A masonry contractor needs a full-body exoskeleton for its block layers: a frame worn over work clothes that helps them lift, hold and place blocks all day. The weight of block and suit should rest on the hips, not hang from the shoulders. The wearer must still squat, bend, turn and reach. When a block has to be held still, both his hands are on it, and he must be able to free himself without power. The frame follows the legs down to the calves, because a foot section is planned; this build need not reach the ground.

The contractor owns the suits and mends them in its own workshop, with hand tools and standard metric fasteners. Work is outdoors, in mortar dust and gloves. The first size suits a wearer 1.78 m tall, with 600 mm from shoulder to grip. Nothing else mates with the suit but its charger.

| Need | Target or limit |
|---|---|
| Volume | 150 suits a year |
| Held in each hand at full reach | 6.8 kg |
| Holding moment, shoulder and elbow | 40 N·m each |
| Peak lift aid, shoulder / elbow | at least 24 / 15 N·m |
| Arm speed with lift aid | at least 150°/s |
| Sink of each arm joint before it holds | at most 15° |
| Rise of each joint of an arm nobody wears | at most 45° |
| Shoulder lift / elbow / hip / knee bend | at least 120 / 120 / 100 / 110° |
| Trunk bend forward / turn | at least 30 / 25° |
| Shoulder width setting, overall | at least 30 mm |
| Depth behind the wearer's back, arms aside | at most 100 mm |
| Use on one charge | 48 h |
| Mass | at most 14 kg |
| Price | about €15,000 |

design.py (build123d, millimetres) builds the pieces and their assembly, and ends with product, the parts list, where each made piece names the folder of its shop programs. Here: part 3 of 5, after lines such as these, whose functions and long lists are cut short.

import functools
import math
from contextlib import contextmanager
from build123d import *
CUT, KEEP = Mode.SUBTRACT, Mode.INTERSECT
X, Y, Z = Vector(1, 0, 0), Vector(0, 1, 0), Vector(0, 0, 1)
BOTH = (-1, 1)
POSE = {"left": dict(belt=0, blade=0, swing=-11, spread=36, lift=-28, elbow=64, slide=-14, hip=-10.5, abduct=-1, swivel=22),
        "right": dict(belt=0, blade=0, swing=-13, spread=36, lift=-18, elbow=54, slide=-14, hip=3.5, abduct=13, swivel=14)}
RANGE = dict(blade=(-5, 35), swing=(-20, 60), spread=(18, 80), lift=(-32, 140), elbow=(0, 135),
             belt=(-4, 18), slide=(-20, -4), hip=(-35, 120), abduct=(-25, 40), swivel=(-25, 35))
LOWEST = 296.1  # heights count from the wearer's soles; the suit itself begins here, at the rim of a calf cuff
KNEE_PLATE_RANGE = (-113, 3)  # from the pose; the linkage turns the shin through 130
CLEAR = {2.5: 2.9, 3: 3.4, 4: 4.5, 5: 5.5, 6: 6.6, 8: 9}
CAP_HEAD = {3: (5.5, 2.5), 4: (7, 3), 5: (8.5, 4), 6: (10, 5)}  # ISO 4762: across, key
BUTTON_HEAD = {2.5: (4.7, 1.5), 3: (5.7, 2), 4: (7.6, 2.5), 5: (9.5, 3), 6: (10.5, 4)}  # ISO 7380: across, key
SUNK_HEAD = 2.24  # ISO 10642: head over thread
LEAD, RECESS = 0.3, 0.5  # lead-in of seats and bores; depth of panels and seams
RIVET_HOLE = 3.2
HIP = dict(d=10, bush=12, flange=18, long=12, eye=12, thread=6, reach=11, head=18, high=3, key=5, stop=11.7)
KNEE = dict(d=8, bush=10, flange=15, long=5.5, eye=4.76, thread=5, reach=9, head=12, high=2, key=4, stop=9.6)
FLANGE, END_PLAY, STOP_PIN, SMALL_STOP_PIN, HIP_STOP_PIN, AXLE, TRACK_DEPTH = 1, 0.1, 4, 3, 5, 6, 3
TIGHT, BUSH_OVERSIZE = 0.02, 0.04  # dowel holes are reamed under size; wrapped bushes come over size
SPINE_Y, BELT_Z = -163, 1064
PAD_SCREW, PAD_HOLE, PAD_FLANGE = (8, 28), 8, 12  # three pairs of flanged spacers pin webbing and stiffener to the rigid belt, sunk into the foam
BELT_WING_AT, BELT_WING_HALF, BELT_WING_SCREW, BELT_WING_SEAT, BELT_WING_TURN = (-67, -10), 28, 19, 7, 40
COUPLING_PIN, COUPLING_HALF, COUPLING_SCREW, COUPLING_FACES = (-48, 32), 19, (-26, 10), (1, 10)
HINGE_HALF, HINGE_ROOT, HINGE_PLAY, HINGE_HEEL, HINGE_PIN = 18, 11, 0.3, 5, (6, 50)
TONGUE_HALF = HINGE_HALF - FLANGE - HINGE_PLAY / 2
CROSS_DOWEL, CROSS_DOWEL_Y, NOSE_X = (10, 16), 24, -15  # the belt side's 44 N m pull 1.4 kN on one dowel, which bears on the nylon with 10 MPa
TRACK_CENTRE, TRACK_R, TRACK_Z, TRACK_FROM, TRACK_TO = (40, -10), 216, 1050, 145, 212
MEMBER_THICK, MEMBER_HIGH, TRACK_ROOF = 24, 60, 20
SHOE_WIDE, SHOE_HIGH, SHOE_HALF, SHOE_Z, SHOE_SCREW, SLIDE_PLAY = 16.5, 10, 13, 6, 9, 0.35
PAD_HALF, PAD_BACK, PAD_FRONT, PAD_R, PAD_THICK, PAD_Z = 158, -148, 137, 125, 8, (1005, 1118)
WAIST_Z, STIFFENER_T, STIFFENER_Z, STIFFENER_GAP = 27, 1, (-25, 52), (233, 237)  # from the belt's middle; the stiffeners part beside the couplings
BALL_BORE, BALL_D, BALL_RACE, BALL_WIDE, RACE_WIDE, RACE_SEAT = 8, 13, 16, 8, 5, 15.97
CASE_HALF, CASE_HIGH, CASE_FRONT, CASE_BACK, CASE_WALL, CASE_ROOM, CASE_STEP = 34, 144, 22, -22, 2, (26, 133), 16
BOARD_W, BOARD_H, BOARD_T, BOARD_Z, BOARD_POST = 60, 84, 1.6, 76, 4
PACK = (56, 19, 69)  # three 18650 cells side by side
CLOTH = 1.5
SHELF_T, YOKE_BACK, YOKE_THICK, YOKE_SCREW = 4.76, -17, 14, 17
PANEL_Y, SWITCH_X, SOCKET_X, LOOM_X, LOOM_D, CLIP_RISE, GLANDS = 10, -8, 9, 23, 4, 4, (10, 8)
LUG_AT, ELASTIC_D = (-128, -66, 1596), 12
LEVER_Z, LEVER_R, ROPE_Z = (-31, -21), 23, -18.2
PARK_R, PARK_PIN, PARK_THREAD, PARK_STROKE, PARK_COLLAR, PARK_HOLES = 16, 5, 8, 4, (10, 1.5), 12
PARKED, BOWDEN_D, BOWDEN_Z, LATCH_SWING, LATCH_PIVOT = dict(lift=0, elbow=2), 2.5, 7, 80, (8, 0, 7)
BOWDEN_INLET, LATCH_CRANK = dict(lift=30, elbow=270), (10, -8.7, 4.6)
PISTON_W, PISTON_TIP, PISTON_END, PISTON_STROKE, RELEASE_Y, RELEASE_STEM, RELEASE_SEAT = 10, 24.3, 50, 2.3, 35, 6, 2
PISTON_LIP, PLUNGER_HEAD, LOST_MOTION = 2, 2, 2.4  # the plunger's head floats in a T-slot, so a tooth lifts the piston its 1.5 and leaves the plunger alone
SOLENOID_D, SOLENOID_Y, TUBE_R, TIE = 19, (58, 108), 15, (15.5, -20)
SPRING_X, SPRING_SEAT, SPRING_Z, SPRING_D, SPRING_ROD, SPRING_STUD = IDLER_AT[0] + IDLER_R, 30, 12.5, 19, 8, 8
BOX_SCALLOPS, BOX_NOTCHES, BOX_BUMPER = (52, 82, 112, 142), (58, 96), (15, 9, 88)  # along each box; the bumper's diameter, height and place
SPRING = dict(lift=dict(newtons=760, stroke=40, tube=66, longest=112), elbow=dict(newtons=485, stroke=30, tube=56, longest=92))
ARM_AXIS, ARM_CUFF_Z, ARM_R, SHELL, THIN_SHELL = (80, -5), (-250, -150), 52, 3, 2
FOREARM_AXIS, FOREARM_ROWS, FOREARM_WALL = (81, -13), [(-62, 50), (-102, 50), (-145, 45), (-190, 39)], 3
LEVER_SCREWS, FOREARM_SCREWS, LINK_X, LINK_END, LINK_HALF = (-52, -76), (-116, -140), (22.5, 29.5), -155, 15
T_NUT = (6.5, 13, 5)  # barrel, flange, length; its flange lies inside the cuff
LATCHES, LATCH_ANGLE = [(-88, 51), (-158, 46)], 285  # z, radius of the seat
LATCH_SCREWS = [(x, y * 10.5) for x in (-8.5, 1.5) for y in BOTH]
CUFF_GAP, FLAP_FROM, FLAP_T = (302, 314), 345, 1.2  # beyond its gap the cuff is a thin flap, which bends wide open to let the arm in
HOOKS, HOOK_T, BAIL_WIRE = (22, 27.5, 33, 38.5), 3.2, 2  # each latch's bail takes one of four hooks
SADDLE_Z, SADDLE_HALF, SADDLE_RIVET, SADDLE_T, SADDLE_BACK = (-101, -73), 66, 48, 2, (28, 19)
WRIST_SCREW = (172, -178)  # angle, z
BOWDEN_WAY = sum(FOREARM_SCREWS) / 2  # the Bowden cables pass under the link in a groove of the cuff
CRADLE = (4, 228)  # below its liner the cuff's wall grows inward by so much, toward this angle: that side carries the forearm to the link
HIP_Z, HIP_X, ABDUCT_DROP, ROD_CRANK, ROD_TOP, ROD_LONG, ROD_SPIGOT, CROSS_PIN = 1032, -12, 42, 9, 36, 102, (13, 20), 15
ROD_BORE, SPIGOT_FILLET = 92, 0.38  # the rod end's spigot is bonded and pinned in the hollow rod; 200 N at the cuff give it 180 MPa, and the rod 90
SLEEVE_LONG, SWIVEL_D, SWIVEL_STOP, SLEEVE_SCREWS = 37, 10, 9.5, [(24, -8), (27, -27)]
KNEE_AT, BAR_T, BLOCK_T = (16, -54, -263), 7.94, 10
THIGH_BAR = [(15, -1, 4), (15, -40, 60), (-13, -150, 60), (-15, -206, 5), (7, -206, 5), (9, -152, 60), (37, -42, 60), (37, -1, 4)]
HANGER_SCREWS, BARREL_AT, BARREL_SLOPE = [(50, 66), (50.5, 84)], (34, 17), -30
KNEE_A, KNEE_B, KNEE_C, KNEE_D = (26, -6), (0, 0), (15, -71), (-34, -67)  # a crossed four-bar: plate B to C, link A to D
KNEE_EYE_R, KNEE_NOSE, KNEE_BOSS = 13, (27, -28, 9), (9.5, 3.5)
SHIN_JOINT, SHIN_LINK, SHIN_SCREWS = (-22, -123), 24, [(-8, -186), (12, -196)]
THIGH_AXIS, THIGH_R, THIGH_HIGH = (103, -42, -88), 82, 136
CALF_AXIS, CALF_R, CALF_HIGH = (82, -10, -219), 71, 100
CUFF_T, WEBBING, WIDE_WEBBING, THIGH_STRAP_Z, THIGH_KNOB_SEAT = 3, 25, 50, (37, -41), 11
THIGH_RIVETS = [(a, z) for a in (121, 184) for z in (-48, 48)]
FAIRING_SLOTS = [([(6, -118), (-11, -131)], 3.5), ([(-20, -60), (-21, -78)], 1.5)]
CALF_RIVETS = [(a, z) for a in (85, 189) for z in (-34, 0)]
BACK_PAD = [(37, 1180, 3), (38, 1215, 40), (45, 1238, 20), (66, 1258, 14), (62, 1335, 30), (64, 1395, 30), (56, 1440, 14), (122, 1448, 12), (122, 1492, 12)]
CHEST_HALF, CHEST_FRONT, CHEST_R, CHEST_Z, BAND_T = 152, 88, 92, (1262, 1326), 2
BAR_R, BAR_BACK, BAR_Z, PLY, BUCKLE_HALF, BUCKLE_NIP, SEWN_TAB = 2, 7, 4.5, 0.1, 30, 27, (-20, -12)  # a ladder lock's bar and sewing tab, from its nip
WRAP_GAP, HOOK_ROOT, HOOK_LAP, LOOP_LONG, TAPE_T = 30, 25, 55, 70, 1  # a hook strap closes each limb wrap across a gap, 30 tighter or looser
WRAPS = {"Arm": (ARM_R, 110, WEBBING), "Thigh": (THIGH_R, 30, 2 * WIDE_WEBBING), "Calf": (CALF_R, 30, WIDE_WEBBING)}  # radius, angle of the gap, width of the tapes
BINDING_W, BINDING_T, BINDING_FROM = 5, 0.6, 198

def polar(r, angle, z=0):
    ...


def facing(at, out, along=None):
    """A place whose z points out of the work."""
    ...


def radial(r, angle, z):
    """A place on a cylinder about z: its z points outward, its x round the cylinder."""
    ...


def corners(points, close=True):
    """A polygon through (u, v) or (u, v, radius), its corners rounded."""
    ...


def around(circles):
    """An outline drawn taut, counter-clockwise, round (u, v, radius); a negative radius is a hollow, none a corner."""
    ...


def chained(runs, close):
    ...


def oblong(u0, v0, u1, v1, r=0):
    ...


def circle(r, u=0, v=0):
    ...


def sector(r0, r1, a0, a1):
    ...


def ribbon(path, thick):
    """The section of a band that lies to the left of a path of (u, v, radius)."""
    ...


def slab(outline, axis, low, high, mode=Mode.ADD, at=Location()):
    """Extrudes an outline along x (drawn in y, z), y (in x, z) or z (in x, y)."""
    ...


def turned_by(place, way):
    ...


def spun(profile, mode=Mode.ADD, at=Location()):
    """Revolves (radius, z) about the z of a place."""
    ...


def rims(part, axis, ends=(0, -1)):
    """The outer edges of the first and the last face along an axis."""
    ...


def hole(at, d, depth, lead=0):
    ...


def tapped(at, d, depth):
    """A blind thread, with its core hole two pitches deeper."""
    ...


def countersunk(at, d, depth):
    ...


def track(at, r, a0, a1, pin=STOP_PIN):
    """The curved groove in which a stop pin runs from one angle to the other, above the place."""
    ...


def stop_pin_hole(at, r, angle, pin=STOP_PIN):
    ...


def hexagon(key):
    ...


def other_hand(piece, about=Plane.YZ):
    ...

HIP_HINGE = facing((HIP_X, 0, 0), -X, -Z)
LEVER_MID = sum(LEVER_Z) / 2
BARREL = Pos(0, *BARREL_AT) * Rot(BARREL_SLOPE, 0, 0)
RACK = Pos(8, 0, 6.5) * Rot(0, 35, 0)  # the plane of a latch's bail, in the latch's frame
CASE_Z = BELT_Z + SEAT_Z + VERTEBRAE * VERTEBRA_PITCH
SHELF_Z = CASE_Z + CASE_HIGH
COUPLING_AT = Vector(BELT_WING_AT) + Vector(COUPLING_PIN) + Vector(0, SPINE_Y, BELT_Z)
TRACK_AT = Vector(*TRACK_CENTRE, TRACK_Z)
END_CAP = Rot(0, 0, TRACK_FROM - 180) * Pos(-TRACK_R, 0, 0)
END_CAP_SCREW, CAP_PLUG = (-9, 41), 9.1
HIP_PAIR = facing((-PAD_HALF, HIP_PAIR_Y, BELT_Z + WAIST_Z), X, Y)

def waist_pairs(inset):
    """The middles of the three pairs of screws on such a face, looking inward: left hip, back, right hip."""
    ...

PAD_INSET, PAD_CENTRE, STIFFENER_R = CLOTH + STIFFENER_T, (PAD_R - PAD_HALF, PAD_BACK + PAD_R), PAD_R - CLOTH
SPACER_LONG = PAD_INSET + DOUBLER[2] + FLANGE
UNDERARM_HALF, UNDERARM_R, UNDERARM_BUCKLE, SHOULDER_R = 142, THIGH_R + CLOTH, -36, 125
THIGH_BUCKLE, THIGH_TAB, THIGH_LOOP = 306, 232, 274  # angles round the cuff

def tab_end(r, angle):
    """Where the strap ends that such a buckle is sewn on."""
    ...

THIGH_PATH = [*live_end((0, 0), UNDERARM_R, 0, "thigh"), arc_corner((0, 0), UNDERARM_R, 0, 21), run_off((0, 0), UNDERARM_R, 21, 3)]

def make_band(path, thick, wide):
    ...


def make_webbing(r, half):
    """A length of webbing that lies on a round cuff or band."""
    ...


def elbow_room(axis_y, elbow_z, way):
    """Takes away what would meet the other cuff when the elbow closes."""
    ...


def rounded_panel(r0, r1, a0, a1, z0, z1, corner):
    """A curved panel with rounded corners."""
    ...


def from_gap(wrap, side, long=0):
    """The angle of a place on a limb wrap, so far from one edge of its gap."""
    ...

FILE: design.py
def saddle_plan():
    """Its arms leave a flat back on tangents, so that they are thickest where the cuff's moment is greatest."""
    r, root = FOREARM_ROWS[0][1], Vector(SADDLE_BACK) - X * FOREARM_AXIS[0]
    touch = math.degrees(math.atan2(root.Y, -root.X) + math.acos((r + SADDLE_T) / root.length))
    upper, lower = [[polar(r + SADDLE_T, 180 + s * a) for a in (touch, (touch + SADDLE_HALF) / 2, SADDLE_HALF)][::s] for s in BOTH]
    return chained([upper, *[(spot, None, spot) for spot in (root, Vector(root.X, -root.Y))], lower, [polar(r, 180 + s * SADDLE_HALF) for s in (1, 0, -1)]], True)


SADDLE_RIVETS = [radial(FOREARM_ROWS[0][1] + SADDLE_T, 180 + s * SADDLE_RIVET, sum(SADDLE_Z) / 2) for s in BOTH]


def make_forearm_link():
    """Bar and saddle in one: the saddle reaches under the cuff and carries its elbow end."""
    lap, (outer, inner), half, axis = LEVER_MID - LEVER_Z[0], LINK_X, LINK_HALF, Pos(FOREARM_AXIS[0], 0)
    back, top = SADDLE_BACK[0], SADDLE_Z[1]
    with BuildPart() as part:
        slab(corners([(lap, -41), (lap, -88, 4), (outer, -99, 5), (outer, LINK_END), (inner, LINK_END), (inner, top), (back, top), (back, -90, 5), (lap + 9, -83, 5), (lap + 9, -41)]), "y", -half, half)
        slab(corners([(s * y, z, r) for s in BOTH for y, z, r in ((10, -41, 9.9), (10, -106, 12), (half, -117, 20), (half, LINK_END, 7))[::s]]), "x", 0, 40, KEEP)
        slab(saddle_plan(), "z", *SADDLE_Z, at=axis)
        slab(oblong(-half, FOREARM_SCREWS[1], half, SADDLE_Z[0]), "x", back, inner)
        slab(oblong(2.5 - half, LINK_END + 2.5, half - 2.5, FOREARM_SCREWS[1] + 9, 5), "x", outer, outer + RECESS, CUT)
        for z in LEVER_SCREWS:
            hole(facing((lap, 0, z), -X), 6, 9)
        for z in FOREARM_SCREWS:
            hole(facing((outer, 0, z), -X), CLEAR[5], 8)
        hole(facing((outer, -8.5, FOREARM_SCREWS[1] + 3), -X), 2.5, 8)
        tapped(facing((sum(LINK_X) / 2, 0, LINK_END), -Z), 4, 7)
        for place in SADDLE_RIVETS:
            hole(axis * place, RIVET_HOLE, 5)
    return part.part


def on_forearm(angle, z, out=0):
    """A place on the forearm cuff's skin."""
    (z0, r0), (z1, r1) = next(pair for pair in zip(FOREARM_ROWS, FOREARM_ROWS[1:]) if z >= pair[1][0])
    return radial(r0 + (r1 - r0) * (z - z0) / (z1 - z0) + out, angle, z)


@functools.cache
def make_forearm_cuff():
    """The lock's 40 N m put 325 N on its underside, and 15 MPa in the cradle."""
    face = LINK_X[1] - FOREARM_AXIS[0]
    outside = [(r, z, 200) if 0 < k < len(FOREARM_ROWS) - 1 else (r, z) for k, (z, r) in enumerate(FOREARM_ROWS)]
    top, bottom = FOREARM_ROWS[0][0], FOREARM_ROWS[-1][0]

    def within(wall):
        return [(0, top), *[(p[0] - wall, *p[1:]) for p in outside], (0, bottom)]

    with BuildPart() as cradle:
        spun(within(FOREARM_WALL / 2))
        slab(circle(60), "z", bottom, SADDLE_Z[0] - 0.5, KEEP)
        spun(within(FOREARM_WALL), CUT, Pos(-polar(*CRADLE)))
    with BuildPart() as part:
        spun(within(0))
        slab(oblong(-LINK_HALF, LINK_END, LINK_HALF, SADDLE_Z[0] - 0.5, 7), "x", face, face + 14)
        for z, r in LATCHES:
            latch = radial(r, LATCH_ANGLE, z)
            slab(oblong(-13, -15.5, 13, 15.5, 4), "z", -8, 0, at=latch)
            slab(oblong(HOOKS[0], -5, HOOKS[-1] + HOOK_T, 5), "z", -10, -1.2, at=latch * RACK)
            for x in HOOKS:
                slab(corners([(x, -1.2), (x + HOOK_T - 0.4, -1.2), (x + HOOK_T + 0.2, 2.1), (x + 1.4, 2.1)]), "y", -5, 5, at=latch * RACK)
        spun(within(FOREARM_WALL), CUT)
        add(cradle.part)
        for wall, start in ((THIN_SHELL, sum(CUFF_GAP) / 2), (FLAP_T, FLAP_FROM)):  # thinner beyond the gap
            revolve(Rot(0, 0, start) * Plane.XZ.location * Face(corners(within(wall))), Axis.Z, 540 - SADDLE_HALF - start, mode=CUT)
        slab(sector(20, 70, *CUFF_GAP), "z", bottom, top, CUT)
        elbow_room(FOREARM_AXIS[1], 0, -1)
        slab(oblong(face, BOWDEN_WAY - BOWDEN_D - 0.6, face + BOWDEN_D + 0.5, BOWDEN_WAY + BOWDEN_D + 0.6), "y", -LINK_HALF, LINK_HALF, CUT)
        for z in FOREARM_SCREWS:
            hole(facing((face, 0, z), -X), T_NUT[0], 14)
            hole(facing((face + T_NUT[2] - 0.8, 0, z), -X), T_NUT[1] + 0.6, 10)
        for place in SADDLE_RIVETS:
            hole(place, RIVET_HOLE, 7)
        slab(circle(4), "z", -2, 0, at=on_forearm(*WRIST_SCREW, 0.8))
        hole(on_forearm(*WRIST_SCREW, 0.8), 4, 9)
        for z, r in LATCHES:
            for spot in LATCH_SCREWS:
                hole(radial(r, LATCH_ANGLE, z) * Pos(spot), 4, 9)
    return part.part


def make_forearm_cuff_right():
    return other_hand(make_forearm_cuff())


@functools.cache
def make_forearm_liner():
    r = FOREARM_ROWS[0][1] - FOREARM_WALL
    with BuildPart() as part:
        slab(sector(r - 4, r, 125, 400), "z", SADDLE_Z[0], FOREARM_ROWS[0][0] + 7)
        slab(sector(r - 6, r + 1, 120, 142), "z", SADDLE_Z[1] - 2, 0, CUT)
        for place in SADDLE_RIVETS:
            hole(place, 3.5, 12)
    return part.part


def make_forearm_liner_right():
    return other_hand(make_forearm_liner())


# ---------------------------------------------------------------- legs
SHOE_RISE = TRACK_Z + SHOE_Z - HIP_Z

@functools.cache
def make_hip_carriage():
    top = TRACK_Z - HIP_Z - 1
    with BuildPart() as part:
        slab(corners([(16, SHOE_RISE), (-16, SHOE_RISE), (-16, top - 3, 2.5), (-68, top - 1, 6), (-68, -12, 9), (-44, -12, 9), (-34, 2, 6), (-22, 2, 5), (-15, -16, 12), (16, -16, 14)]), "x", -4, 4)
        slab(circle(15.5), "x", HIP_X, -4)
        slab(oblong(-70, -20, -21, top), "x", 0, 4, CUT)
        hole(facing((0, -55, 2), X), 12, 4, 1)
        hole(HIP_HINGE, HIP["thread"], 16)
        track(HIP_HINGE * Pos(0, 0, -TRACK_DEPTH), HIP["stop"], *[-a for a in RANGE["hip"]], HIP_STOP_PIN)
        for s in BOTH:
            tapped(Pos(0, s * SHOE_SCREW, SHOE_RISE), 4, 11)
    return part.part


def make_hip_carriage_right():
    return other_hand(make_hip_carriage())


FORK_HALF, FORK_ROOT = 7, 7


def make_hip_link():
    half = HIP["eye"] / 2
    with BuildPart() as part:
        slab(around([(0, 0, 15), (-29, -16, -13), (-32, 1 - ABDUCT_DROP, 7.5), (12, -ABDUCT_DROP, 6.5), (24, -23, -13)]), "x", -half, half)
        fillet(rims(part, Axis.X), 1.5)
        slab(oblong(-FORK_HALF - 0.1, -60, FORK_HALF + 0.1, FORK_ROOT - ABDUCT_DROP), "x", -half, half, CUT)
        slab(around([(0, -22, 5), (-10, -27.5, 3.5)]), "x", -half, half, CUT)
        hole(facing((half, 0, 0), X), HIP["bush"], 2 * half, LEAD)
        hole(facing((half, 0, -HIP["stop"]), X), HIP_STOP_PIN - TIGHT, 2 * half)
        hole(facing((0, 20, -ABDUCT_DROP), Y), AXLE - TIGHT, 45)
    return part.part


def spigot_flank():
    r, tip = ROD_SPIGOT[0] / 2 - 0.04, -ROD_TOP - ROD_SPIGOT[1]
    return [(r - 0.4, tip), (r, tip + 1.5), (r, -ROD_TOP, SPIGOT_FILLET), (r + SPIGOT_FILLET, -ROD_TOP)]


def make_rod_end():
    """Its two heels meet the root of the hip link's fork at the ends of abduction."""
    reach, lean = math.hypot(4, FORK_ROOT), math.degrees(math.atan2(4, FORK_ROOT))
    outer, inner = polar(reach, 90 + lean + RANGE["abduct"][1]), polar(reach, 90 - lean + RANGE["abduct"][0])
    x = -ROD_CRANK
    with BuildPart() as part:
        slab(corners([(inner.X, inner.Y), (-2.2, 7, 5), (outer.X, outer.Y), (-7, -7, 8), (x - 8, -19, 12), (x - 8, -ROD_TOP), (x + 8, -ROD_TOP), (x + 8, -23, 10), (8, -7, 12)]), "y", -FORK_HALF, FORK_HALF)
        chamfer([edge for edge in rims(part, Axis.Y) if edge.center().Z > -ROD_TOP + 1], 1)
        spun([(0, -ROD_TOP - ROD_SPIGOT[1]), *spigot_flank(), (0, -ROD_TOP)], at=Pos(x, 0))
        hole(facing((0, FORK_HALF, 0), Y), 8, 2 * FORK_HALF, LEAD)
        hole(facing((x, FORK_HALF, -CROSS_PIN - ROD_TOP), Y), SMALL_STOP_PIN - TIGHT, 2 * FORK_HALF)
    return part.part


ROD_FOOT = -SLEEVE_LONG - 2 * FLANGE - END_PLAY
ROD_PROFILE = [(SWIVEL_D / 2 - 0.52, ROD_FOOT), (SWIVEL_D / 2 - 0.02, ROD_FOOT + 0.5), (SWIVEL_D / 2 - 0.02, 0), (12.5, 0), (13, 0.5), (13, 5), (12, 6),
               (12, 12, 30), (9, 34, 80), (9.5, ROD_LONG - 18, 60), (9, ROD_LONG - 1), (8, ROD_LONG)]


def make_thigh_rod():
    """Turned straight; the crank at its top lies in the milled rod end"""
    with BuildPart() as part:
        spun([(0, ROD_FOOT), *ROD_PROFILE, (0, ROD_LONG)])
        hole(Pos(0, 0, ROD_LONG), ROD_SPIGOT[0], ROD_BORE, 0.5)
        tapped(facing((0, 0, ROD_FOOT), -Z), 5, 10)
        stop_pin_hole(facing((0, 0, 0), -Z, Y), SWIVEL_STOP, 0, SMALL_STOP_PIN)
        hole(facing((0, 10, ROD_LONG - CROSS_PIN), Y), SMALL_STOP_PIN + 0.1, 20)  # it is turned on the spigot until the cross pin passes
    return part.part


BAR_X = KNEE_AT[0] - BAR_T / 2


@functools.cache
def make_rod_sleeve():
    top, bottom = -FLANGE, -FLANGE - SLEEVE_LONG
    with BuildPart() as part:
        slab(around([(0, 0, BAR_X), (BAR_X - 2, 35, 2), (4, 35, 2), (-5, 19.5, -7)]), "z", bottom, top)
        hole(Pos(0, 0, top), SWIVEL_D + 2, SLEEVE_LONG, LEAD)
        track(Pos(0, 0, top - TRACK_DEPTH), SWIVEL_STOP, *[90 - a for a in RANGE["swivel"]], SMALL_STOP_PIN)
        for y, z in SLEEVE_SCREWS:
            hole(facing((BAR_X, y, z), X), CLEAR[5], 11)
    return part.part


def make_rod_sleeve_right():
    return other_hand(make_rod_sleeve())


def make_thigh_bar():
    with BuildPart() as part:
        slab(corners(THIGH_BAR), "x", -BAR_T / 2, BAR_T / 2)
        for y, z in [*SLEEVE_SCREWS, *[(y + KNEE_AT[1], z + KNEE_AT[2]) for y, z in HANGER_SCREWS]]:
            hole(facing((BAR_T / 2, y, z), X), 5, BAR_T)
        slab(around([(13.6, -88, 4.5), (0.6, -139, 4.5)]), "x", -BAR_T, BAR_T, CUT)
        tapped(Pos(-KNEE_AT[0], 0, 0) * THIGH_KNOB, 5, 8.5)
    return part.part


def on_barrel(along, across, r):
    spot = (BARREL * Pos(0, along, across)).position
    return spot.Y, spot.Z, r


@functools.cache
def make_knee_hanger():
    with BuildPart() as part:
        slab(corners([on_barrel(-25, 8, 7), on_barrel(-25, -7, 7), on_barrel(0, -7, 0)[:2], on_barrel(0, 11, 5), (61, 52, 10), (62, 94, 8), (38, 94, 10), (35, 56, 30)]), "x", -10, 8)
        fillet(rims(part, Axis.X), 3)
        slab(oblong(0, 56, 80, 100), "x", -BAR_T / 2, 8, CUT)
        slab(around([(34, 39, 6), (43, 45.5, 7.5)]), "x", -6.5, 8, CUT)  # lightening pocket
        hole(BARREL * facing((0, -26, 0), -Y), 9.5, 7)
        hole(BARREL * facing((0, 0, 0), Y), CLEAR[5], 26)
        for y, z in HANGER_SCREWS:
            countersunk(facing((-10, y, z), -X), 5, 8)
    return part.part


def make_knee_hanger_right():
    return other_hand(make_knee_hanger())


def knee_stop():
    """Where the front edge of the knee plate meets its pin with the leg straight"""
    nose = Vector(KNEE_NOSE[:2])
    side = math.degrees(math.atan2(nose.Y, nose.X) + math.acos((KNEE_EYE_R - KNEE_NOSE[2]) / nose.length)) + KNEE_PLATE_RANGE[1]
    return tuple(polar(KNEE_EYE_R + STOP_PIN / 2 + 0.05, side) + polar(28, side - 90))[:2]


def make_knee_head():
    with BuildPart() as part:
        slab(around([(*KNEE_B, 11), (*KNEE_A, 10), (*knee_stop(), 5.5), on_barrel(17, 0, 6.5), on_barrel(-4, 0, 6.5)]), "x", -BLOCK_T / 2, BLOCK_T / 2)
        fillet(rims(part, Axis.X), 1)
        slab(corners([(0, 20), (-24, 20), (-24, -10, 2.5), (0, -10, 2.5)]), "x", -8, 8, CUT, BARREL)
        hole(BARREL * facing((0, 0, 0), -Y), 5, 25)
        for pivot in (KNEE_A, KNEE_B):
            hole(facing((BLOCK_T / 2, *pivot), X), KNEE["thread"], BLOCK_T)
        for pin in ((KNEE["stop"], 0), knee_stop()):
            hole(facing((BLOCK_T / 2, *pin), X), STOP_PIN - TIGHT, BLOCK_T)
    return part.part


@functools.cache
def make_knee_plate():
    with BuildPart() as part:
        slab(around([(*KNEE_B, KNEE_EYE_R), (*KNEE_C, 11), KNEE_NOSE]), "x", -KNEE["eye"], 0)
        chamfer(rims(part, Axis.X, [0]), 1)
        for pivot in (KNEE_B, KNEE_C):
            hole(facing((0, *pivot), X), KNEE["bush"], KNEE["eye"], LEAD)
        track(facing((0, 0, 0), -X, Y), KNEE["stop"], KNEE_PLATE_RANGE[0], KNEE_PLATE_RANGE[1] + 3)
    return part.part


def make_knee_plate_right():
    return other_hand(make_knee_plate())


def make_knee_link():
    with BuildPart() as part:
        slab(around([(*KNEE_A, 10), (*KNEE_D, 11), (2, -48, 8)]), "x", -KNEE["eye"] / 2, KNEE["eye"] / 2)
        for pivot in (KNEE_A, KNEE_D):
            hole(facing((KNEE["eye"] / 2, *pivot), X), KNEE["bush"], KNEE["eye"])
    return part.part


SHIN_FACE = SHIN_JOINT[0] + 7


@functools.cache
def make_knee_foot():
    z, (r, high) = SHIN_JOINT[1] + SHIN_LINK, KNEE_BOSS
    with BuildPart() as part:
        slab(around([(*KNEE_C, 10), (-10, -58, -10), (*KNEE_D, 13), (-19.5, -86.5, -5), (SHIN_FACE - 2, z, 6.5), (10, z, 6.5)]), "x", -BLOCK_T / 2, BLOCK_T / 2)
        fillet(rims(part, Axis.X), 3)
        slab(oblong(-24, z - 10, SHIN_FACE, z + 12.5), "x", -8, 8, CUT)
        slab(corners([(-21, -72.5, 3.5), (5, -72.5, 3.5), (5, -82, 4), (14, -86, 3.5), (12, -94, 3.5), (-11, -94, 3.5), (-11, -83, 5)]), "x", 2.5 - BLOCK_T / 2, BLOCK_T / 2, CUT)  # lightening pocket
        tapped(facing((0, SHIN_FACE, z), -Y), 5, 12.5)
        spun([(0, 0), (r, 0), (r, high - 1), (r - 1, high), (0, high)], at=facing((-BLOCK_T / 2, *KNEE_D), -X))
        for pivot in (KNEE_C, KNEE_D):
            hole(facing((BLOCK_T / 2, *pivot), X), KNEE["thread"], BLOCK_T + high)
    return part.part


def make_knee_foot_reversed():
    return other_hand(make_knee_foot())


def make_shin_link():
    """Two of these, lapped and bolted, set the shin shell's place; the origin is the lap's bolt."""
    with BuildPart() as part:
        slab(around([(0, SHIN_LINK, 7), (-9, 14, -4), (-5, -7, 0), (5, -7, 0), (9, 14, -4)]), "y", -7, 7)
        slab(corners([(-7, -7, 6.9), (7, -7, 6.9), (7, 40), (-7, 40)]), "x", -8, 8, KEEP)
        slab(oblong(-8, -8, 8, 8), "x", 0, 8, CUT)
        hole(facing((0, 0, 0), X), CLEAR[5], 8)
        hole(facing((0, 7, SHIN_LINK), Y), CLEAR[5], 14)
    return part.part


SHIN_SEAT = 4


def make_shin_bracket():
    z = SHIN_JOINT[1] - SHIN_LINK
    with BuildPart() as part:
        slab(around([(0, z, 10), (-SHIN_SEAT - 5, z - 13, -5), (-SHIN_SEAT, z - 60, 0), (SHIN_SEAT, z - 60, 0), (SHIN_SEAT + 5, z - 13, -5)]), "y", SHIN_FACE, 21)
        slab(corners([(SHIN_FACE, z + 12), (SHIN_FACE, z - 45, 8), (21, z - 61, 6), (21, z - 44, 6), (-1, z - 33, 5), (-3, z - 16, 5), (18, z - 14, 2), (18, z + 12)]), "x", -12, 12, KEEP)
        tapped(facing((0, SHIN_FACE, z), -Y), 5, 12.5)
        hole(facing((0, 18, z), Y), 12, 17)  # lightening pocket
        for y, v in SHIN_SCREWS:
            hole(facing((SHIN_SEAT, y, v), X), CLEAR[4], 2 * SHIN_SEAT)
    return part.part


THIGH_KNOB = Pos(KNEE_AT[0], *THIGH_BAR[6][:2]) * Rot(-math.degrees(math.atan2(28, 110)), 0, 0) * facing((0, 0, -32), Y, X)  # on the bar's front edge


@functools.cache
def make_thigh_shell():
    panel = rounded_panel(THIGH_R, THIGH_R + THIN_SHELL, 90, 190, -66, 78, 12)
    with BuildPart() as part:
        add(panel)
        for angle, z in THIGH_RIVETS:
            hole(radial(THIGH_R + THIN_SHELL, angle, z), RIVET_HOLE, 5)
    return part.part


def make_thigh_shell_right():
    return other_hand(make_thigh_shell())


@functools.cache
def make_thigh_fairing():
    """The hollow pocket that the thigh bar runs through; the knob draws the bar against its front wall."""
    axis, r = Pos(THIGH_AXIS), THIGH_R + THIN_SHELL
    flange = axis * rounded_panel(r, r + THIN_SHELL, 116, 188, -64, 55, 8)
    with BuildPart() as part:
        loft([Pos(0, 0, z) * Face(corners([(x, front, 8), (x, -14, 30), (18.5, -42, 1), (40, -10, 5), (52, 18, 3), (26, front, 8)])) for z, x, front in ((-150, 7, 19), (-46, 2, 45))])
        slab(circle(r + 1), "z", -80, 80, CUT, axis)
        add(flange)
        slab(circle(9.5), "z", 1, THIGH_KNOB_SEAT, at=THIGH_KNOB)
        loft([Pos(0, 0, z) * Face(corners([(x, front, 2), (x, -13, 20), (17.5, -32, 2), (50, -32), (50, front - 16), (32, front, 2)])) for z, x, front in ((-145, 9, 11), (-51, 4, 35))], mode=CUT)
        slab(oblong(-BAR_T / 2 - 0.25, -33, BAR_T / 2 + 0.25, 0), "y", -100, 100, CUT, THIGH_KNOB)
        hole(THIGH_KNOB * Pos(0, 0, THIGH_KNOB_SEAT), CLEAR[5], THIGH_KNOB_SEAT)
        for ends, half in FAIRING_SLOTS:
            slab(around([(*end, half) for end in ends]), "x", 0, 14, CUT)
        for angle, z in THIGH_RIVETS:
            hole(axis * radial(r + THIN_SHELL, angle, z), RIVET_HOLE, 5)
    return part.part


def make_thigh_fairing_right():
    return other_hand(make_thigh_fairing())


def shin_hood(wall):
    """The body of the hood under the lacing dial, less a wall; the spool lies inside the dial"""
    r = CALF_R - wall
    with BuildPart() as part:
        spun([(r - 1, -32 + 2 * wall), (r + 2, -32 + 2 * wall), (r + 25, 36, 30), (r + 23, 62, 14), (r + 2, 84 - wall), (r - 1, 84 - wall)])
        slab(sector(r - 2, r + 30, 98 + 0.7 * wall, 150 - 0.7 * wall), "z", -40, 90, KEEP)
    return part.part


@functools.cache
def make_shin_shell():
    axis = Pos(CALF_AXIS)
    panel, hood, room = [axis * body for body in (rounded_panel(CALF_R, CALF_R + SHELL, 76, 196, -48, 50, 10), shin_hood(0), shin_hood(2.5))]
    with BuildPart() as part:
        slab(around([(*SHIN_SCREWS[0], 9), (*SHIN_SCREWS[1], 9)]), "x", SHIN_SEAT, 20)
        add(hood)
        slab(circle(CALF_R + 1), "z", -80, 90, CUT, axis)
        add(panel)
        add(room, mode=CUT)
        slab(circle(9), "z", -6, 4, at=axis * SHIN_DIAL)
        for y, z in SHIN_SCREWS:
            hole(facing((SHIN_SEAT, y, z), -X), 5, 14)
        hole(axis * SHIN_DIAL * Pos(0, 0, 4), 6, 10)
        for angle, z in CALF_RIVETS:
            hole(axis * radial(CALF_R + SHELL, angle, z), RIVET_HOLE, 5)
    return part.part


def make_shin_shell_right():
    return other_hand(make_shin_shell())


SHIN_DIAL = radial(CALF_R + 16, 128, 5)
LACE_Z, LACE_WAY = (8, -8), [(17, 151, 0.3), (3.7, 186, 0), (3.7, 197, 0), (2.7, 215, 0.1)]  # off the cuff, round it, and its dip
WINDOW_ANGLE = 278
WINDOW_RIM = [(s * u, s * v) for s in BOTH for u, v in ((1, 0), (0.92, 0.42), (0.6, 0.78), (0, 1), (-0.6, 0.78), (-0.92, 0.42))]


def make_leg_cuff(wrap, high, window, rivets, bar=0):
    """A stiffened wrap that parts into two straps behind the leg."""
    r, (half, wide) = WRAPS[wrap][0], window
    rim = [(math.tan(math.radians(half * u)), wide * v) for u, v in WINDOW_RIM]
    with BuildPart() as part:
        slab(sector(r - CUFF_T, r, from_gap(wrap, 1), from_gap(wrap, -1) + 360), "z", -high / 2, high / 2)
        loft([radial(far, WINDOW_ANGLE, -2) * Face(Wire([Edge.make_spline([(far * u, v) for u, v in rim], periodic=True, parameters=list(range(len(rim) + 1)))])) for far in (r / 2, r + 2)], ruled=True, mode=CUT)
        if bar:
            slab(sector(r - CUFF_T, r, WINDOW_ANGLE - bar, WINDOW_ANGLE + bar), "z", -high / 2, high / 2)
        for angle, z in rivets:
            hole(radial(r, angle, z), RIVET_HOLE, 5)
    return part.part


@functools.cache
def make_thigh_cuff():
    return make_leg_cuff("Thigh", THIGH_HIGH, (44, 16), THIGH_RIVETS)


def make_thigh_cuff_right():
    return other_hand(make_thigh_cuff())


@functools.cache
def make_calf_cuff():
    return make_leg_cuff("Calf", CALF_HIGH, (42, 17), CALF_RIVETS, bar=4)


def make_calf_cuff_right():
    return other_hand(make_calf_cuff())


def make_thigh_tab():
    return make_webbing(THIGH_R, (tab_end(UNDERARM_R, THIGH_BUCKLE) - THIGH_TAB) / 2)


def make_thigh_strap():
    """Sewn on at its far end only; drawn through its buckle, it tapers the cuff."""
    return make_band(THIGH_PATH, CLOTH, WEBBING)


# ---------------------------------------------------------------- bought parts
def make_screw(kind, d, length):
    tip = [(0, -length), (0.38 * d, -length), (d / 2, 0.12 * d - length)]
    with BuildPart() as part:
        if kind == "Cap":
            (across, key), top = CAP_HEAD[d], d
            spun([*tip, (d / 2, 0), (across / 2, 0), (across / 2, 0.9 * d), (0.45 * across, d), (0, d)])
        elif kind == "Button":
            (across, key), top = BUTTON_HEAD[d], 0.55 * d
            spun([*tip, (d / 2, 0), (across / 2, 0), (across / 2, 0.1 * d), (0.38 * across, 0.42 * d, 0.6 * d), (0.23 * across, top), (0, top)])
        else:
            key, top = BUTTON_HEAD[d][1], 0
            spun([*tip, (d / 2, d * (1 - SUNK_HEAD) / 2), (d * SUNK_HEAD / 2, 0), (0, 0)])
        slab(hexagon(key), "z", top - 0.4 * d, top, CUT)
    return part.part


def make_ring(bore, outside, low, high):
    """Washers, heat-set inserts, plain bushes and bearing rings."""
    with BuildPart() as part:
        spun([(bore / 2, low), (outside / 2, low), (outside / 2, high), (bore / 2, high)])
    return part.part


def make_lock_nut():
    with BuildPart() as part:
        slab(hexagon(8), "z", 0, 4.7)
        spun([(0, 4.7), (3.75, 4.7), (3.2, 6.2), (0, 6.2)])
        hole(Pos(0, 0, 6.2), 5, 6.2)
    return part.part


def make_dowel(d, length):
    with BuildPart() as part:
        spun([(0, 0), (0.4 * d, 0), (d / 2, d / 10), (d / 2, length - d / 10), (0.4 * d, length), (0, length)])
    return part.part


def make_shoulder_screw():
    """z = 0 is the end of its shoulder."""
    r, long = HINGE_PIN[0] / 2 - 0.02, HINGE_PIN[1] + END_PLAY
    with BuildPart() as part:
        spun([(0, -6), (2, -6), (2.5, -5.5), (2.5, 0), (r, 0), (r, long), (5, long), (5, long + 2.5), (4.5, long + 3), (0, long + 3)])
        slab(hexagon(3), "z", long + 0.5, long + 3, CUT)
    return part.part


def make_cross_dowel():
    d, long = CROSS_DOWEL
    with BuildPart() as part:
        slab(circle(d / 2 - 0.05), "x", -long / 2, long / 2)
        hole(Pos(0, 0, d / 2), 5, d)
        slab(oblong(-0.6, -d, 0.6, d), "x", long / 2 - 1.5, long / 2, CUT)
    return part.part


def make_rivet(grip):
    with BuildPart() as part:
        spun([(0, -grip - 1.8), (1.8, -grip - 1.6, 1.5), (2.6, -grip), (1.5, -grip), (1.5, 0), (2.6, 0), (1.8, 1.6, 1.5), (0, 1.8)])
    return part.part


def make_flanged_bush(bore, outside, flange, length):
    with BuildPart() as part:
        spun([(bore / 2, 0), (flange / 2, 0), (flange / 2, FLANGE), (outside / 2, FLANGE), (outside / 2, length), (bore / 2, length)])
    return part.part


def make_pivot_bush(size):
    return make_flanged_bush(size["d"], size["bush"] + BUSH_OVERSIZE, size["flange"], size["long"])


def make_spine_ball():
    with BuildPart() as part:
        Sphere(BALL_D / 2)
        slab(circle(BALL_D), "z", -BALL_WIDE / 2, BALL_WIDE / 2, KEEP)
        hole(Pos(0, 0, BALL_WIDE), BALL_BORE, 2 * BALL_WIDE)
    return part.part


def make_spine_race():
    with BuildPart() as part:
        Cylinder(BALL_RACE / 2, RACE_WIDE)
        Sphere(BALL_D / 2 + 0.03, mode=CUT)
    return part.part


def make_spring_tube(joint):
    r, long, bore = SPRING_D / 2, SPRING[joint]["tube"], SPRING_ROD / 2 + 0.03
    with BuildPart() as part:
        spun([(0, 0), (r - 2.5, 0), (r, 2.5), (r, long - 2.5), (r - 2.5, long), (bore, long), (bore, 3), (0, 3)])
    return part.part


def make_spring_rod(joint):
    """z = 0 is the shoulder under its stud."""
    r, long = SPRING_ROD / 2, SPRING[joint]["longest"] - SPRING[joint]["stroke"] - 6
    with BuildPart() as part:
        spun([(0, -SPRING_STUD), (3, -SPRING_STUD), (3, 0), (r, 0), (r, long), (0, long)])
    return part.part


def make_parking_body():
    """Its head swivels, and takes the cable's sheath from the side, along x."""
    (across, high), bore, top = PARK_COLLAR, PARK_PIN / 2 + 0.03, BOWDEN_Z + 3
    with BuildPart() as part:
        spun([(bore, -7.5), (PARK_THREAD / 2, -7.5), (PARK_THREAD / 2, 0), (across / 2, 0), (across / 2, high), (4, high), (4, high + 2), (across / 2, high + 2), (across / 2, top - 1), (across / 2 - 1, top), (0, top), (0, top - 1), (bore, top - 1)])
        hole(radial(across / 2, 0, BOWDEN_Z), BOWDEN_D + 0.3, across / 2)
    return part.part


def make_parking_pin():
    """Drawn out, as its cable holds it."""
    r, top = PARK_PIN / 2, BOWDEN_Z - 2
    with BuildPart() as part:
        spun([(0, -8), (r - LEAD, -8), (r, LEAD - 8), (r, top), (0, top)])
    return part.part


def make_set_screw(d, length):
    with BuildPart() as part:
        spun([(0, -length), (0.38 * d, -length), (d / 2, 0.12 * d - length), (d / 2, 0), (0, 0)])
        slab(hexagon(d / 2), "z", -0.6 * d, 0, CUT)
    return part.part


def make_cable_clip():
    """The cable runs along y."""
    with BuildPart() as part:
        slab(oblong(-3.5, -6, 3.5, 6, 1.5), "z", 0, 1.5)
        slab(circle(3.2, 0, CLIP_RISE), "y", -2.5, 2.5)
        slab(circle(LOOM_D / 2 + 0.05, 0, CLIP_RISE), "y", -3, 3, CUT)
    return part.part


def make_box_bumper():
    """Keeps the arm cuff off the elbow's box."""
    r, high = BOX_BUMPER[0] / 2, BOX_BUMPER[1]
    with BuildPart() as part:
        spun([(0, 0), (r, 0), (r, high / 2), (r - 1.5, high / 2), (r - 1.5, high, 2.5), (0, high)])
    return part.part


def make_solenoid():
    with BuildPart() as part:
        slab(circle(SOLENOID_D / 2), "y", *SOLENOID_Y)
        hole(facing((0, SOLENOID_Y[0], 0), -Y), 5.1, 25)
    return part.part


def make_plunger():
    end, head, neck = SOLENOID_Y[0] + 25 - PISTON_END, -PISTON_LIP - PLUNGER_HEAD, LOST_MOTION + 0.4
    with BuildPart() as part:
        spun([(0, head), (2.5, head), (2.5, -PISTON_LIP), (1.25, -PISTON_LIP), (1.25, neck), (2.5, neck), (2.5, end), (0, end)], at=facing((0, PISTON_END, 0), Y))
    return part.part


def make_knob(across, high, d, length):
    """A fluted clamp knob with a threaded stud."""
    r = across / 2
    with BuildPart() as part:
        spun([(0, -length), (d / 2, -length), (d / 2, 0), (0.6 * r, 0), (0.6 * r, 0.15 * high), (r, 0.25 * high, 1), (r, 0.8 * high, 2), (0.6 * r, high, 1), (0.45 * r, high), (0.4 * r, 0.85 * high), (0.25 * r, 0.85 * high), (0.2 * r, high), (0, high)])
        for k in range(6):
            hole(Pos(polar(1.4 * r, 60 * k, high)), r, high)
    return part.part


def make_battery_pack():
    with BuildPart() as part:
        slab(oblong(-PACK[0] / 2, -PACK[1], PACK[0] / 2, 0, 9), "z", 0, PACK[2])
    return part.part


def make_panel_part(d, head, high, below, bore=0):
    """A switch, socket or gland that screws into the shelf."""
    with BuildPart() as part:
        spun([(bore / 2, -below), (d / 2 - 1, -below), (d / 2 - 1, -7), (d / 2, -7), (d / 2, 0), (head / 2, 0), (head / 2, 2), (d / 2, 2.5), (d / 2 - 0.5, high), (bore / 2, high)])
    return part.part


def make_trigger():
    with BuildPart() as part:
        spun([(0, -6), (2, -6), (2, 0), (5.5, 0), (5.5, 19.5), (5, 20), (3.5, 20), (3.5, 22.5), (3, 23), (0, 23)])
    return part.part


def make_chin_switch():
    with BuildPart() as part:
        spun([(0, 0), (17, 0), (17, 1.5), (14, 1.5), (14, 11, 5), (0, 12)])
    return part.part


def make_loom_splitter():
    with BuildPart() as part:
        slab(oblong(-16, -17, 12, 17, 9), "y", 0, 26)
        fillet(rims(part, Axis.Y, [-1]), 7)
        for s in BOTH:
            hole(facing((0, 26, s * 10), Y), 6.5, 22)
            hole(facing((0, 26, s * 10), Y), CLEAR[3], 26)
    return part.part


def make_shoulder_elastic():
    """Braided shock cord with a crimped ferrule at each end."""
    r, long = ELASTIC_D / 2, 2 * (13 - LUG_AT[0])
    with BuildPart() as part:
        spun([(0, -8), (r + 2.5, -8, 2), (r + 2.5, 0), (r, 0), (r, long), (r + 2.5, long), (r + 2.5, long + 8, 2), (0, long + 8)])
    return part.part


def make_latch():
    """Base and wire bail of an over-centre latch, drawn as one, and shut on the second hook"""
    reach, half, (x, _, z) = HOOKS[1] + HOOK_T, BAIL_WIRE / 2, LATCH_PIVOT
    heel = Vector(x, z) + polar(2.5, 90 - LATCH_SWING)
    with BuildPart() as part:
        slab(oblong(-2, -7.5, reach + BAIL_WIRE, 7.5, 2), "z", -half, half, at=RACK)
        slab(oblong(-3, -5.3, reach, 5.3), "z", -half, half, CUT, RACK)
        slab(oblong(-12, -14.5, 12, 14.5, 3), "z", 0, 1.2)
        slab(corners([(0, 0), (x, 0), (x, z - 2), (heel.X, z - 1), (heel.X, heel.Y), (x, z), (0, z)]), "y", -7, 7)
        slab(oblong(LATCH_CRANK[1] - 2.5, 0, LATCH_CRANK[1] + 2.5, z), "x", -4.5, -2.5)  # the sheath ends in this lug
        hole(facing((0, *LATCH_CRANK[1:]), X), BOWDEN_D + 0.3, 5)
        for spot in LATCH_SCREWS:
            hole(Pos(*spot, 2), CLEAR[3], 3)
    return part.part


def make_latch_lever():
    """As it opens, the crank at its side pays the Bowden wire out."""
    x, y, z = LATCH_CRANK
    with BuildPart() as part:
        slab(corners([(8, 7), (8, 10, 0.5), (-8, 10, 20), (-24, 5, 1), (-23, 2, 1), (-8, 6, 10), (0, 4), (0, 7)]), "y", -5, 5)
        slab(oblong(5, 8.6, 7.5, 10), "y", y - 0.8, 0)
        slab(corners([(5, 8.6), (x - 0.8, z - 0.6), (x + 0.8, z), (7.5, 10), (5, 10)]), "y", y - 0.8, y + 0.8)
    return part.part


def make_strap_keeper(wide):
    with BuildPart() as part:
        slab(oblong(-9, -wide / 2 - 3, 9, wide / 2 + 3, 4), "z", 0, 4.5)
        fillet(rims(part, Axis.Z, [-1]), 1.5)
        for s in BOTH:
            slab(oblong(s * 3.6 - 2, -wide / 2, s * 3.6 + 2, wide / 2, 1), "z", 0, 5, CUT)
    return part.part


def make_strap_loop():
    half = WEBBING / 2 + 0.5
    with BuildPart() as part:
        slab(oblong(-6, -half - 3, 6, half + 3, 3), "z", 0, 3)
        chamfer(rims(part, Axis.Z, [-1]), 0.8)
        slab(oblong(-3, -half, 3, half, 1), "z", 0, 3, CUT)
    return part.part


def ladder_lock(wide, thick, at=Location()):
    """A window with the bar that a strap turns round; the strap and its tail leave under the nip, at +x."""
    half = wide / 2 + 0.5
    slab(oblong(-BAR_BACK - BAR_R - thick - 0.5, -half, BAR_R + 2 * thick - BAR_BACK, half), "z", -4, 12, CUT, at)
    slab(oblong(-BAR_BACK, -half, 12, half), "z", -4, PLY + thick, CUT, at)
    slab(circle(BAR_R, -BAR_BACK, BAR_Z), "y", -half, half, at=at)


def make_ladder_buckle(wide, r):
    """Hollowed underneath to lie on a strap that curves."""
    with BuildPart() as part:
        slab(oblong(SEWN_TAB[0], -wide / 2 - 3.5, 4, wide / 2 + 3.5, 5), "z", -4, 8)
        slab(corners([(-21, -4), (5, -4), (5, 4), (-BAR_BACK, 8, 8), (-21, 0)]), "y", -wide, wide, KEEP)
        slab(circle(r, 0, -r), "y", -wide, wide, CUT)
        ladder_lock(wide, CLOTH)
    return part.part


def make_side_buckle(wide, ladders=False):
    """Its two halves are drawn as one"""
    with BuildPart() as part:
        slab(oblong(-BUCKLE_HALF, -wide / 2 - 4, BUCKLE_HALF, wide / 2 + 4, 6), "z", 0, 10)
        fillet(rims(part, Axis.Z, [-1]), 3)
        for s in BOTH:
            if ladders:
                ladder_lock(wide, BAND_T, Rot(0, 0, 90 - 90 * s) * Pos(BUCKLE_NIP, 0))
            else:
                slab(oblong(s * 23 - 2, -wide / 2, s * 23 + 2, wide / 2, 1), "z", 0, 10, CUT)
            hole(Pos(0, s * (wide / 2 + 9), 10), 20, 10)
        slab(oblong(-13, 1.8, 13, 8.2), "y", -wide, wide, CUT)
    return part.part


def make_loop_tape(wrap):
    r, _, wide = WRAPS[wrap]
    with BuildPart() as part:
        slab(sector(r, r + TAPE_T, from_gap(wrap, -1, LOOP_LONG), from_gap(wrap, -1)), "z", -wide / 2, wide / 2)
    return part.part


def make_hook_strap(wrap):
    """Its doubled end is sewn to one side of the gap; the other end grips the loop tape."""
    r, _, wide = WRAPS[wrap]
    strap = rounded_panel(r + TAPE_T, r + 2 * TAPE_T, from_gap(wrap, -1, HOOK_LAP), from_gap(wrap, 1, HOOK_ROOT), -wide / 2, wide / 2, 4)
    with BuildPart() as part:
        add(strap)
        slab(sector(r, r + TAPE_T, from_gap(wrap, 1), from_gap(wrap, 1, HOOK_ROOT - 5)), "z", -wide / 2, wide / 2)
    return part.part


def make_binding(wrap):
    """Folded over the edge of a leg cuff, from its shell round the back."""
    r, half = WRAPS[wrap][0], (from_gap(wrap, -1) + 360 - BINDING_FROM) / 2
    with BuildPart() as part:
        slab(sector(r - CUFF_T - BINDING_T, r + BINDING_T, -half, half), "z", -BINDING_W, BINDING_T)
        slab(sector(r - CUFF_T, r, -half - 1, half + 1), "z", -BINDING_W, 0, CUT)
    return part.part


def make_pad_binding():
    with BuildPart() as part:
        slab(ribbon([(64.9, 1280), *BACK_PAD[4:6], (58.7, 1425)], BINDING_W), "y", -BINDING_T, BINDING_T)
    return part.part

# ---------------------------------------------------------------- putting it together
class Suit:
    """Keeps each copy's place, body, joins and step. Limbs are described for the left side, and mirrored for the right."""

    def __init__(self):
        self.places, self.bodies, self.side, self.body = {}, {"belt": []}, "left", "belt"
        self.joins, self.joints, self.stops, self.loops, self.couples, self.followers = [], [], [], [], [], []
        self.springs, self.slings, self.bends, self.cables, self.drives, self.tools, self.steps = [], [], [], [], [], [], []

    def seen(self, v):
        return Vector(-v.X, v.Y, v.Z) if self.side == "right" else v

    def point(self, frame, *at):
        return [round(c, 4) for c in self.seen((frame * Pos(*at or (0, 0, 0))).position) - Z * LOWEST]

    def way(self, frame, way):
        return [round(c, 6) for c in self.seen(turned_by(frame, way))]

    def of(self, name):
        return f"{name} {self.side}"

    def put(self, piece, place, way=Z, travel=30, flip=X, join=None, **step):
        """One copy, brought in along its own axis `way`; on the right side its own axis `flip` is the mirrored one."""
        x, z = [self.seen(turned_by(place, -a if a == flip and self.side == "right" else a)) for a in (X, Z)]
        self.places.setdefault(piece, []).append(facing(self.seen(place.position) - Z * LOWEST, z, x))
        name = f"{piece}-{len(self.places[piece])}"
        self.bodies.setdefault(self.body, []).append(name)
        if way is None:
            self.steps[-1]["put"].append(name)
        else:
            self.steps.append({"put": [name], **(step or {"from": self.way(place, way), "travel": travel})})
        if join:
            self.joins += [[name, other, join[0]] for other in join[1:]]
        return name

    def screw(self, kind, d, length, place):
        return self.put(f"{kind} screw M{d}x{length}", place, travel=length + 2)

    def insert(self, d, length, place, host):
        return self.put(f"Insert M{d}x{length}", place, travel=length + 2, join=("press", host))

    @contextmanager
    def group(self, name, frame, way, travel, **step):
        outer, self.steps = self.steps, []
        yield
        self.steps = [*outer, {"group": name, "steps": self.steps}, {"put": ["@" + name], "from": self.way(frame, way), "travel": travel, **step}]

    def axis(self, frame, way):
        return self.way(frame, -way if self.side == "right" else way)

    def hinge(self, name, key, on, moves, frame, way, low=None, high=None, upright=False, **more):
        """A joint with its range counted from the pose. No weight turns an upright one; on the others "hand" stands for the wearer's limb, which moves and holds it"""
        span = [a - POSE[self.side][key] for a in RANGE[key]] if key in RANGE else key
        self.joints.append({"name": self.of(name), "type": "hinge", "on": on, "moves": moves, "at": self.point(frame), "axis": self.axis(frame, way),
                            **({"range": list(span)} if span else {}), **({"holds_by": "hand"} if span and not upright else {}), **more})
        if low:
            self.stops += [{"joint": self.of(name), "at": end, "between": pair} for end, pair in zip(span, (low, high or low))]

    def slide(self, name, on, moves, frame, way, **more):
        self.joints.append({"name": self.of(name), "type": "slide", "on": on, "moves": moves, "at": self.point(frame), "axis": self.way(frame, way), **more})
        return self.of(name)

    def cable(self, d, finish, *points):
        self.cables.append({"d": d, "finish": finish, "through": [[body, self.point(frame, at), self.way(frame, Vector(way).normalized())] for body, frame, at, way in points]})


suit = Suit()
WORLD = Location()
LOCKER = "glue"  # medium thread locker; all screws in metal get it, but only the pivot pins list it
REEVED = "tie"  # a strap that is wound round the bar of a ladder lock, and nips its own tail
CASE = Pos(0, SPINE_Y, CASE_Z)
SHELF_TOP = Pos(0, SPINE_Y, SHELF_Z + SHELF_T)
BOARD = CASE * facing((0, CASE_BACK + BOARD_POST, BOARD_Z), Y, -X)
BOARD_PLUGS = dict(left=(10.8, 34), right=(-10.8, 34), switch=(22, 22), socket=(-22, 22), pack=(0, 25), chin=(11, 25))


def sides():
    for suit.side in POSE:
        yield POSE[suit.side]
    suit.side = "left"


def stop_pin(hinge, r, angle, host, d=STOP_PIN):
    return suit.put(f"Dowel {d}x{2 * d + 2}", hinge * Pos(polar(r, angle, 1.5 - 2 * d)), travel=12, join=("press", host))


def clip(body, host, frame, at, out, along):
    """Bonds a cable clip to a face, and gives the cable's point in it."""
    suit.body, place = body, frame * facing(at, out, Vector(along).cross(Vector(out)))
    suit.put("Cable clip", place, travel=5, join=("glue", host))
    return body, place, (0, 0, CLIP_RISE), Y


def carriage_frame(pose):
    return Pos(*TRACK_CENTRE, HIP_Z) * Rot(0, 0, pose["slide"]) * Pos(-TRACK_R, 0, 0)


def build_belt():
    middle, rail = Pos(0, SPINE_Y, BELT_Z), Pos(TRACK_AT)
    suit.put("Belt plate", middle)
    for pose in sides():
        wing, coupling, carriage, flank = middle * Pos(*BELT_WING_AT), Pos(COUPLING_AT), carriage_frame(pose), suit.of("belt side")
        suit.body = "belt"
        fork = suit.put("Belt wing", wing, -X, flip=Z)
        for z in BOTH:
            suit.screw("Cap", 5, 16, wing * facing((-BELT_WING_SEAT, 0, z * BELT_WING_SCREW), -X))
        suit.body = flank
        with suit.group(suit.of("coupling"), WORLD, -X, 30):
            tongue = suit.put("Belt coupling", coupling, flip=Z)
            for s in BOTH:
                suit.put("Belt bush", coupling * facing((0, 0, s * (TONGUE_HALF + FLANGE)), Z * -s), -Z, join=("press", tongue))
        suit.body = "belt"
        suit.put("Belt hinge screw", coupling * Rot(180 * (suit.side == "right"), 0, 0) * Pos(0, 0, BELT_WING_HALF - HINGE_PIN[1]), travel=60)  # the right wing is the left one turned over
        suit.hinge("belt hinge", "belt", "belt", flank, coupling, Z, [tongue, fork], upright=True)
        suit.body = flank
        with suit.group(flank, WORLD, Y, 40):
            member = suit.put(suit.of("Belt member"), rail)
            for s in BOTH:
                suit.put("Cross dowel M5", coupling * facing((COUPLING_SCREW[0], CROSS_DOWEL_Y - 0.05, s * COUPLING_SCREW[1]), -Y, X), X, flip=Y)
                suit.insert(4, 8, HIP_PAIR * Pos(s * PAD_SCREW[0], 0), member)
            suit.body = suit.of("carriage")
            with suit.group(suit.body, WORLD, -Z, 60, turn={"at": suit.point(rail), "axis": suit.axis(rail, Z), "angle": -38}):
                suit.put(suit.of("Hip carriage"), carriage)
                shoe = suit.put("Slide shoe", carriage * Pos(0, 0, SHOE_RISE), flip=Y)
                for s in BOTH:
                    suit.screw("Sunk", 4, 20, carriage * Pos(0, s * SHOE_SCREW, SHOE_RISE + SHOE_HIGH))
            suit.body = flank
            with suit.group(suit.of("track cap"), rail * END_CAP, Y, 40):
                cap = suit.put("Track cap", rail * END_CAP)
                suit.insert(4, 6, rail * END_CAP * facing((CAP_PLUG, *END_CAP_SCREW), X), cap)
            suit.screw("Sunk", 4, 12, rail * END_CAP * facing((MEMBER_THICK / 2 + 0.5, *END_CAP_SCREW), X))
        for z in BOTH:
            suit.screw("Sunk", 5, 30, coupling * facing((COUPLING_SCREW[0], COUPLING_FACES[0], z * COUPLING_SCREW[1]), -Y))
        suit.hinge("belt slide", "slide", flank, suit.of("carriage"), rail * Pos(0, 0, SHOE_Z + SHOE_HIGH / 2), Z, upright=True)
        suit.stops += [{"joint": suit.of("belt slide"), "at": a - pose["slide"], "between": [shoe, end]} for a, end in zip(RANGE["slide"], (cap, member))]


def build_waist():
    """Webbing and foam run all round, and bend as the sides swing."""
    suit.body, middle = "belt", Pos(0, 0, BELT_Z)
    pairs = dict(zip(("belt side left", "belt", "belt side right"), [middle * place for place in waist_pairs(0)]))
    with suit.group("padded belt", WORLD, -Z, 140):
        buckle = suit.put("Wide buckle", middle * facing((0, PAD_FRONT, WAIST_Z), Y, X))
        strap = suit.put("Waist strap", middle, in_place="threaded", join=(REEVED, buckle))
        stiffener = suit.put("Waist stiffener", middle, travel=90, join=("sew", strap))
        pad = suit.put("Waist pad", middle, travel=120, join=("glue", stiffener))  # its cloth facing, and the glue on the hip stiffeners, are not drawn
        for _ in sides():
            suit.body = suit.of("belt side")
            suit.bends += [[pad, suit.put(suit.of("Hip stiffener"), middle, travel=90)], [pad, suit.of("Belt member") + "-1"]]
            suit.slings.append([strap, "belt", suit.body])
        for (suit.body, place), panel in zip(pairs.items(), ("Hip stiffener left-1", stiffener, "Hip stiffener right-1")):
            suit.put("Belt doubler", place * Pos(0, 0, PAD_INSET), join=("glue", panel))
    for suit.body, place in pairs.items():
        for s in BOTH:
            seat = place * Pos(s * PAD_SCREW[0], 0, SPACER_LONG)
            suit.put("Pad spacer", seat * Rot(180, 0, 0), -Z)
            suit.screw("Button", 4, 12, seat)
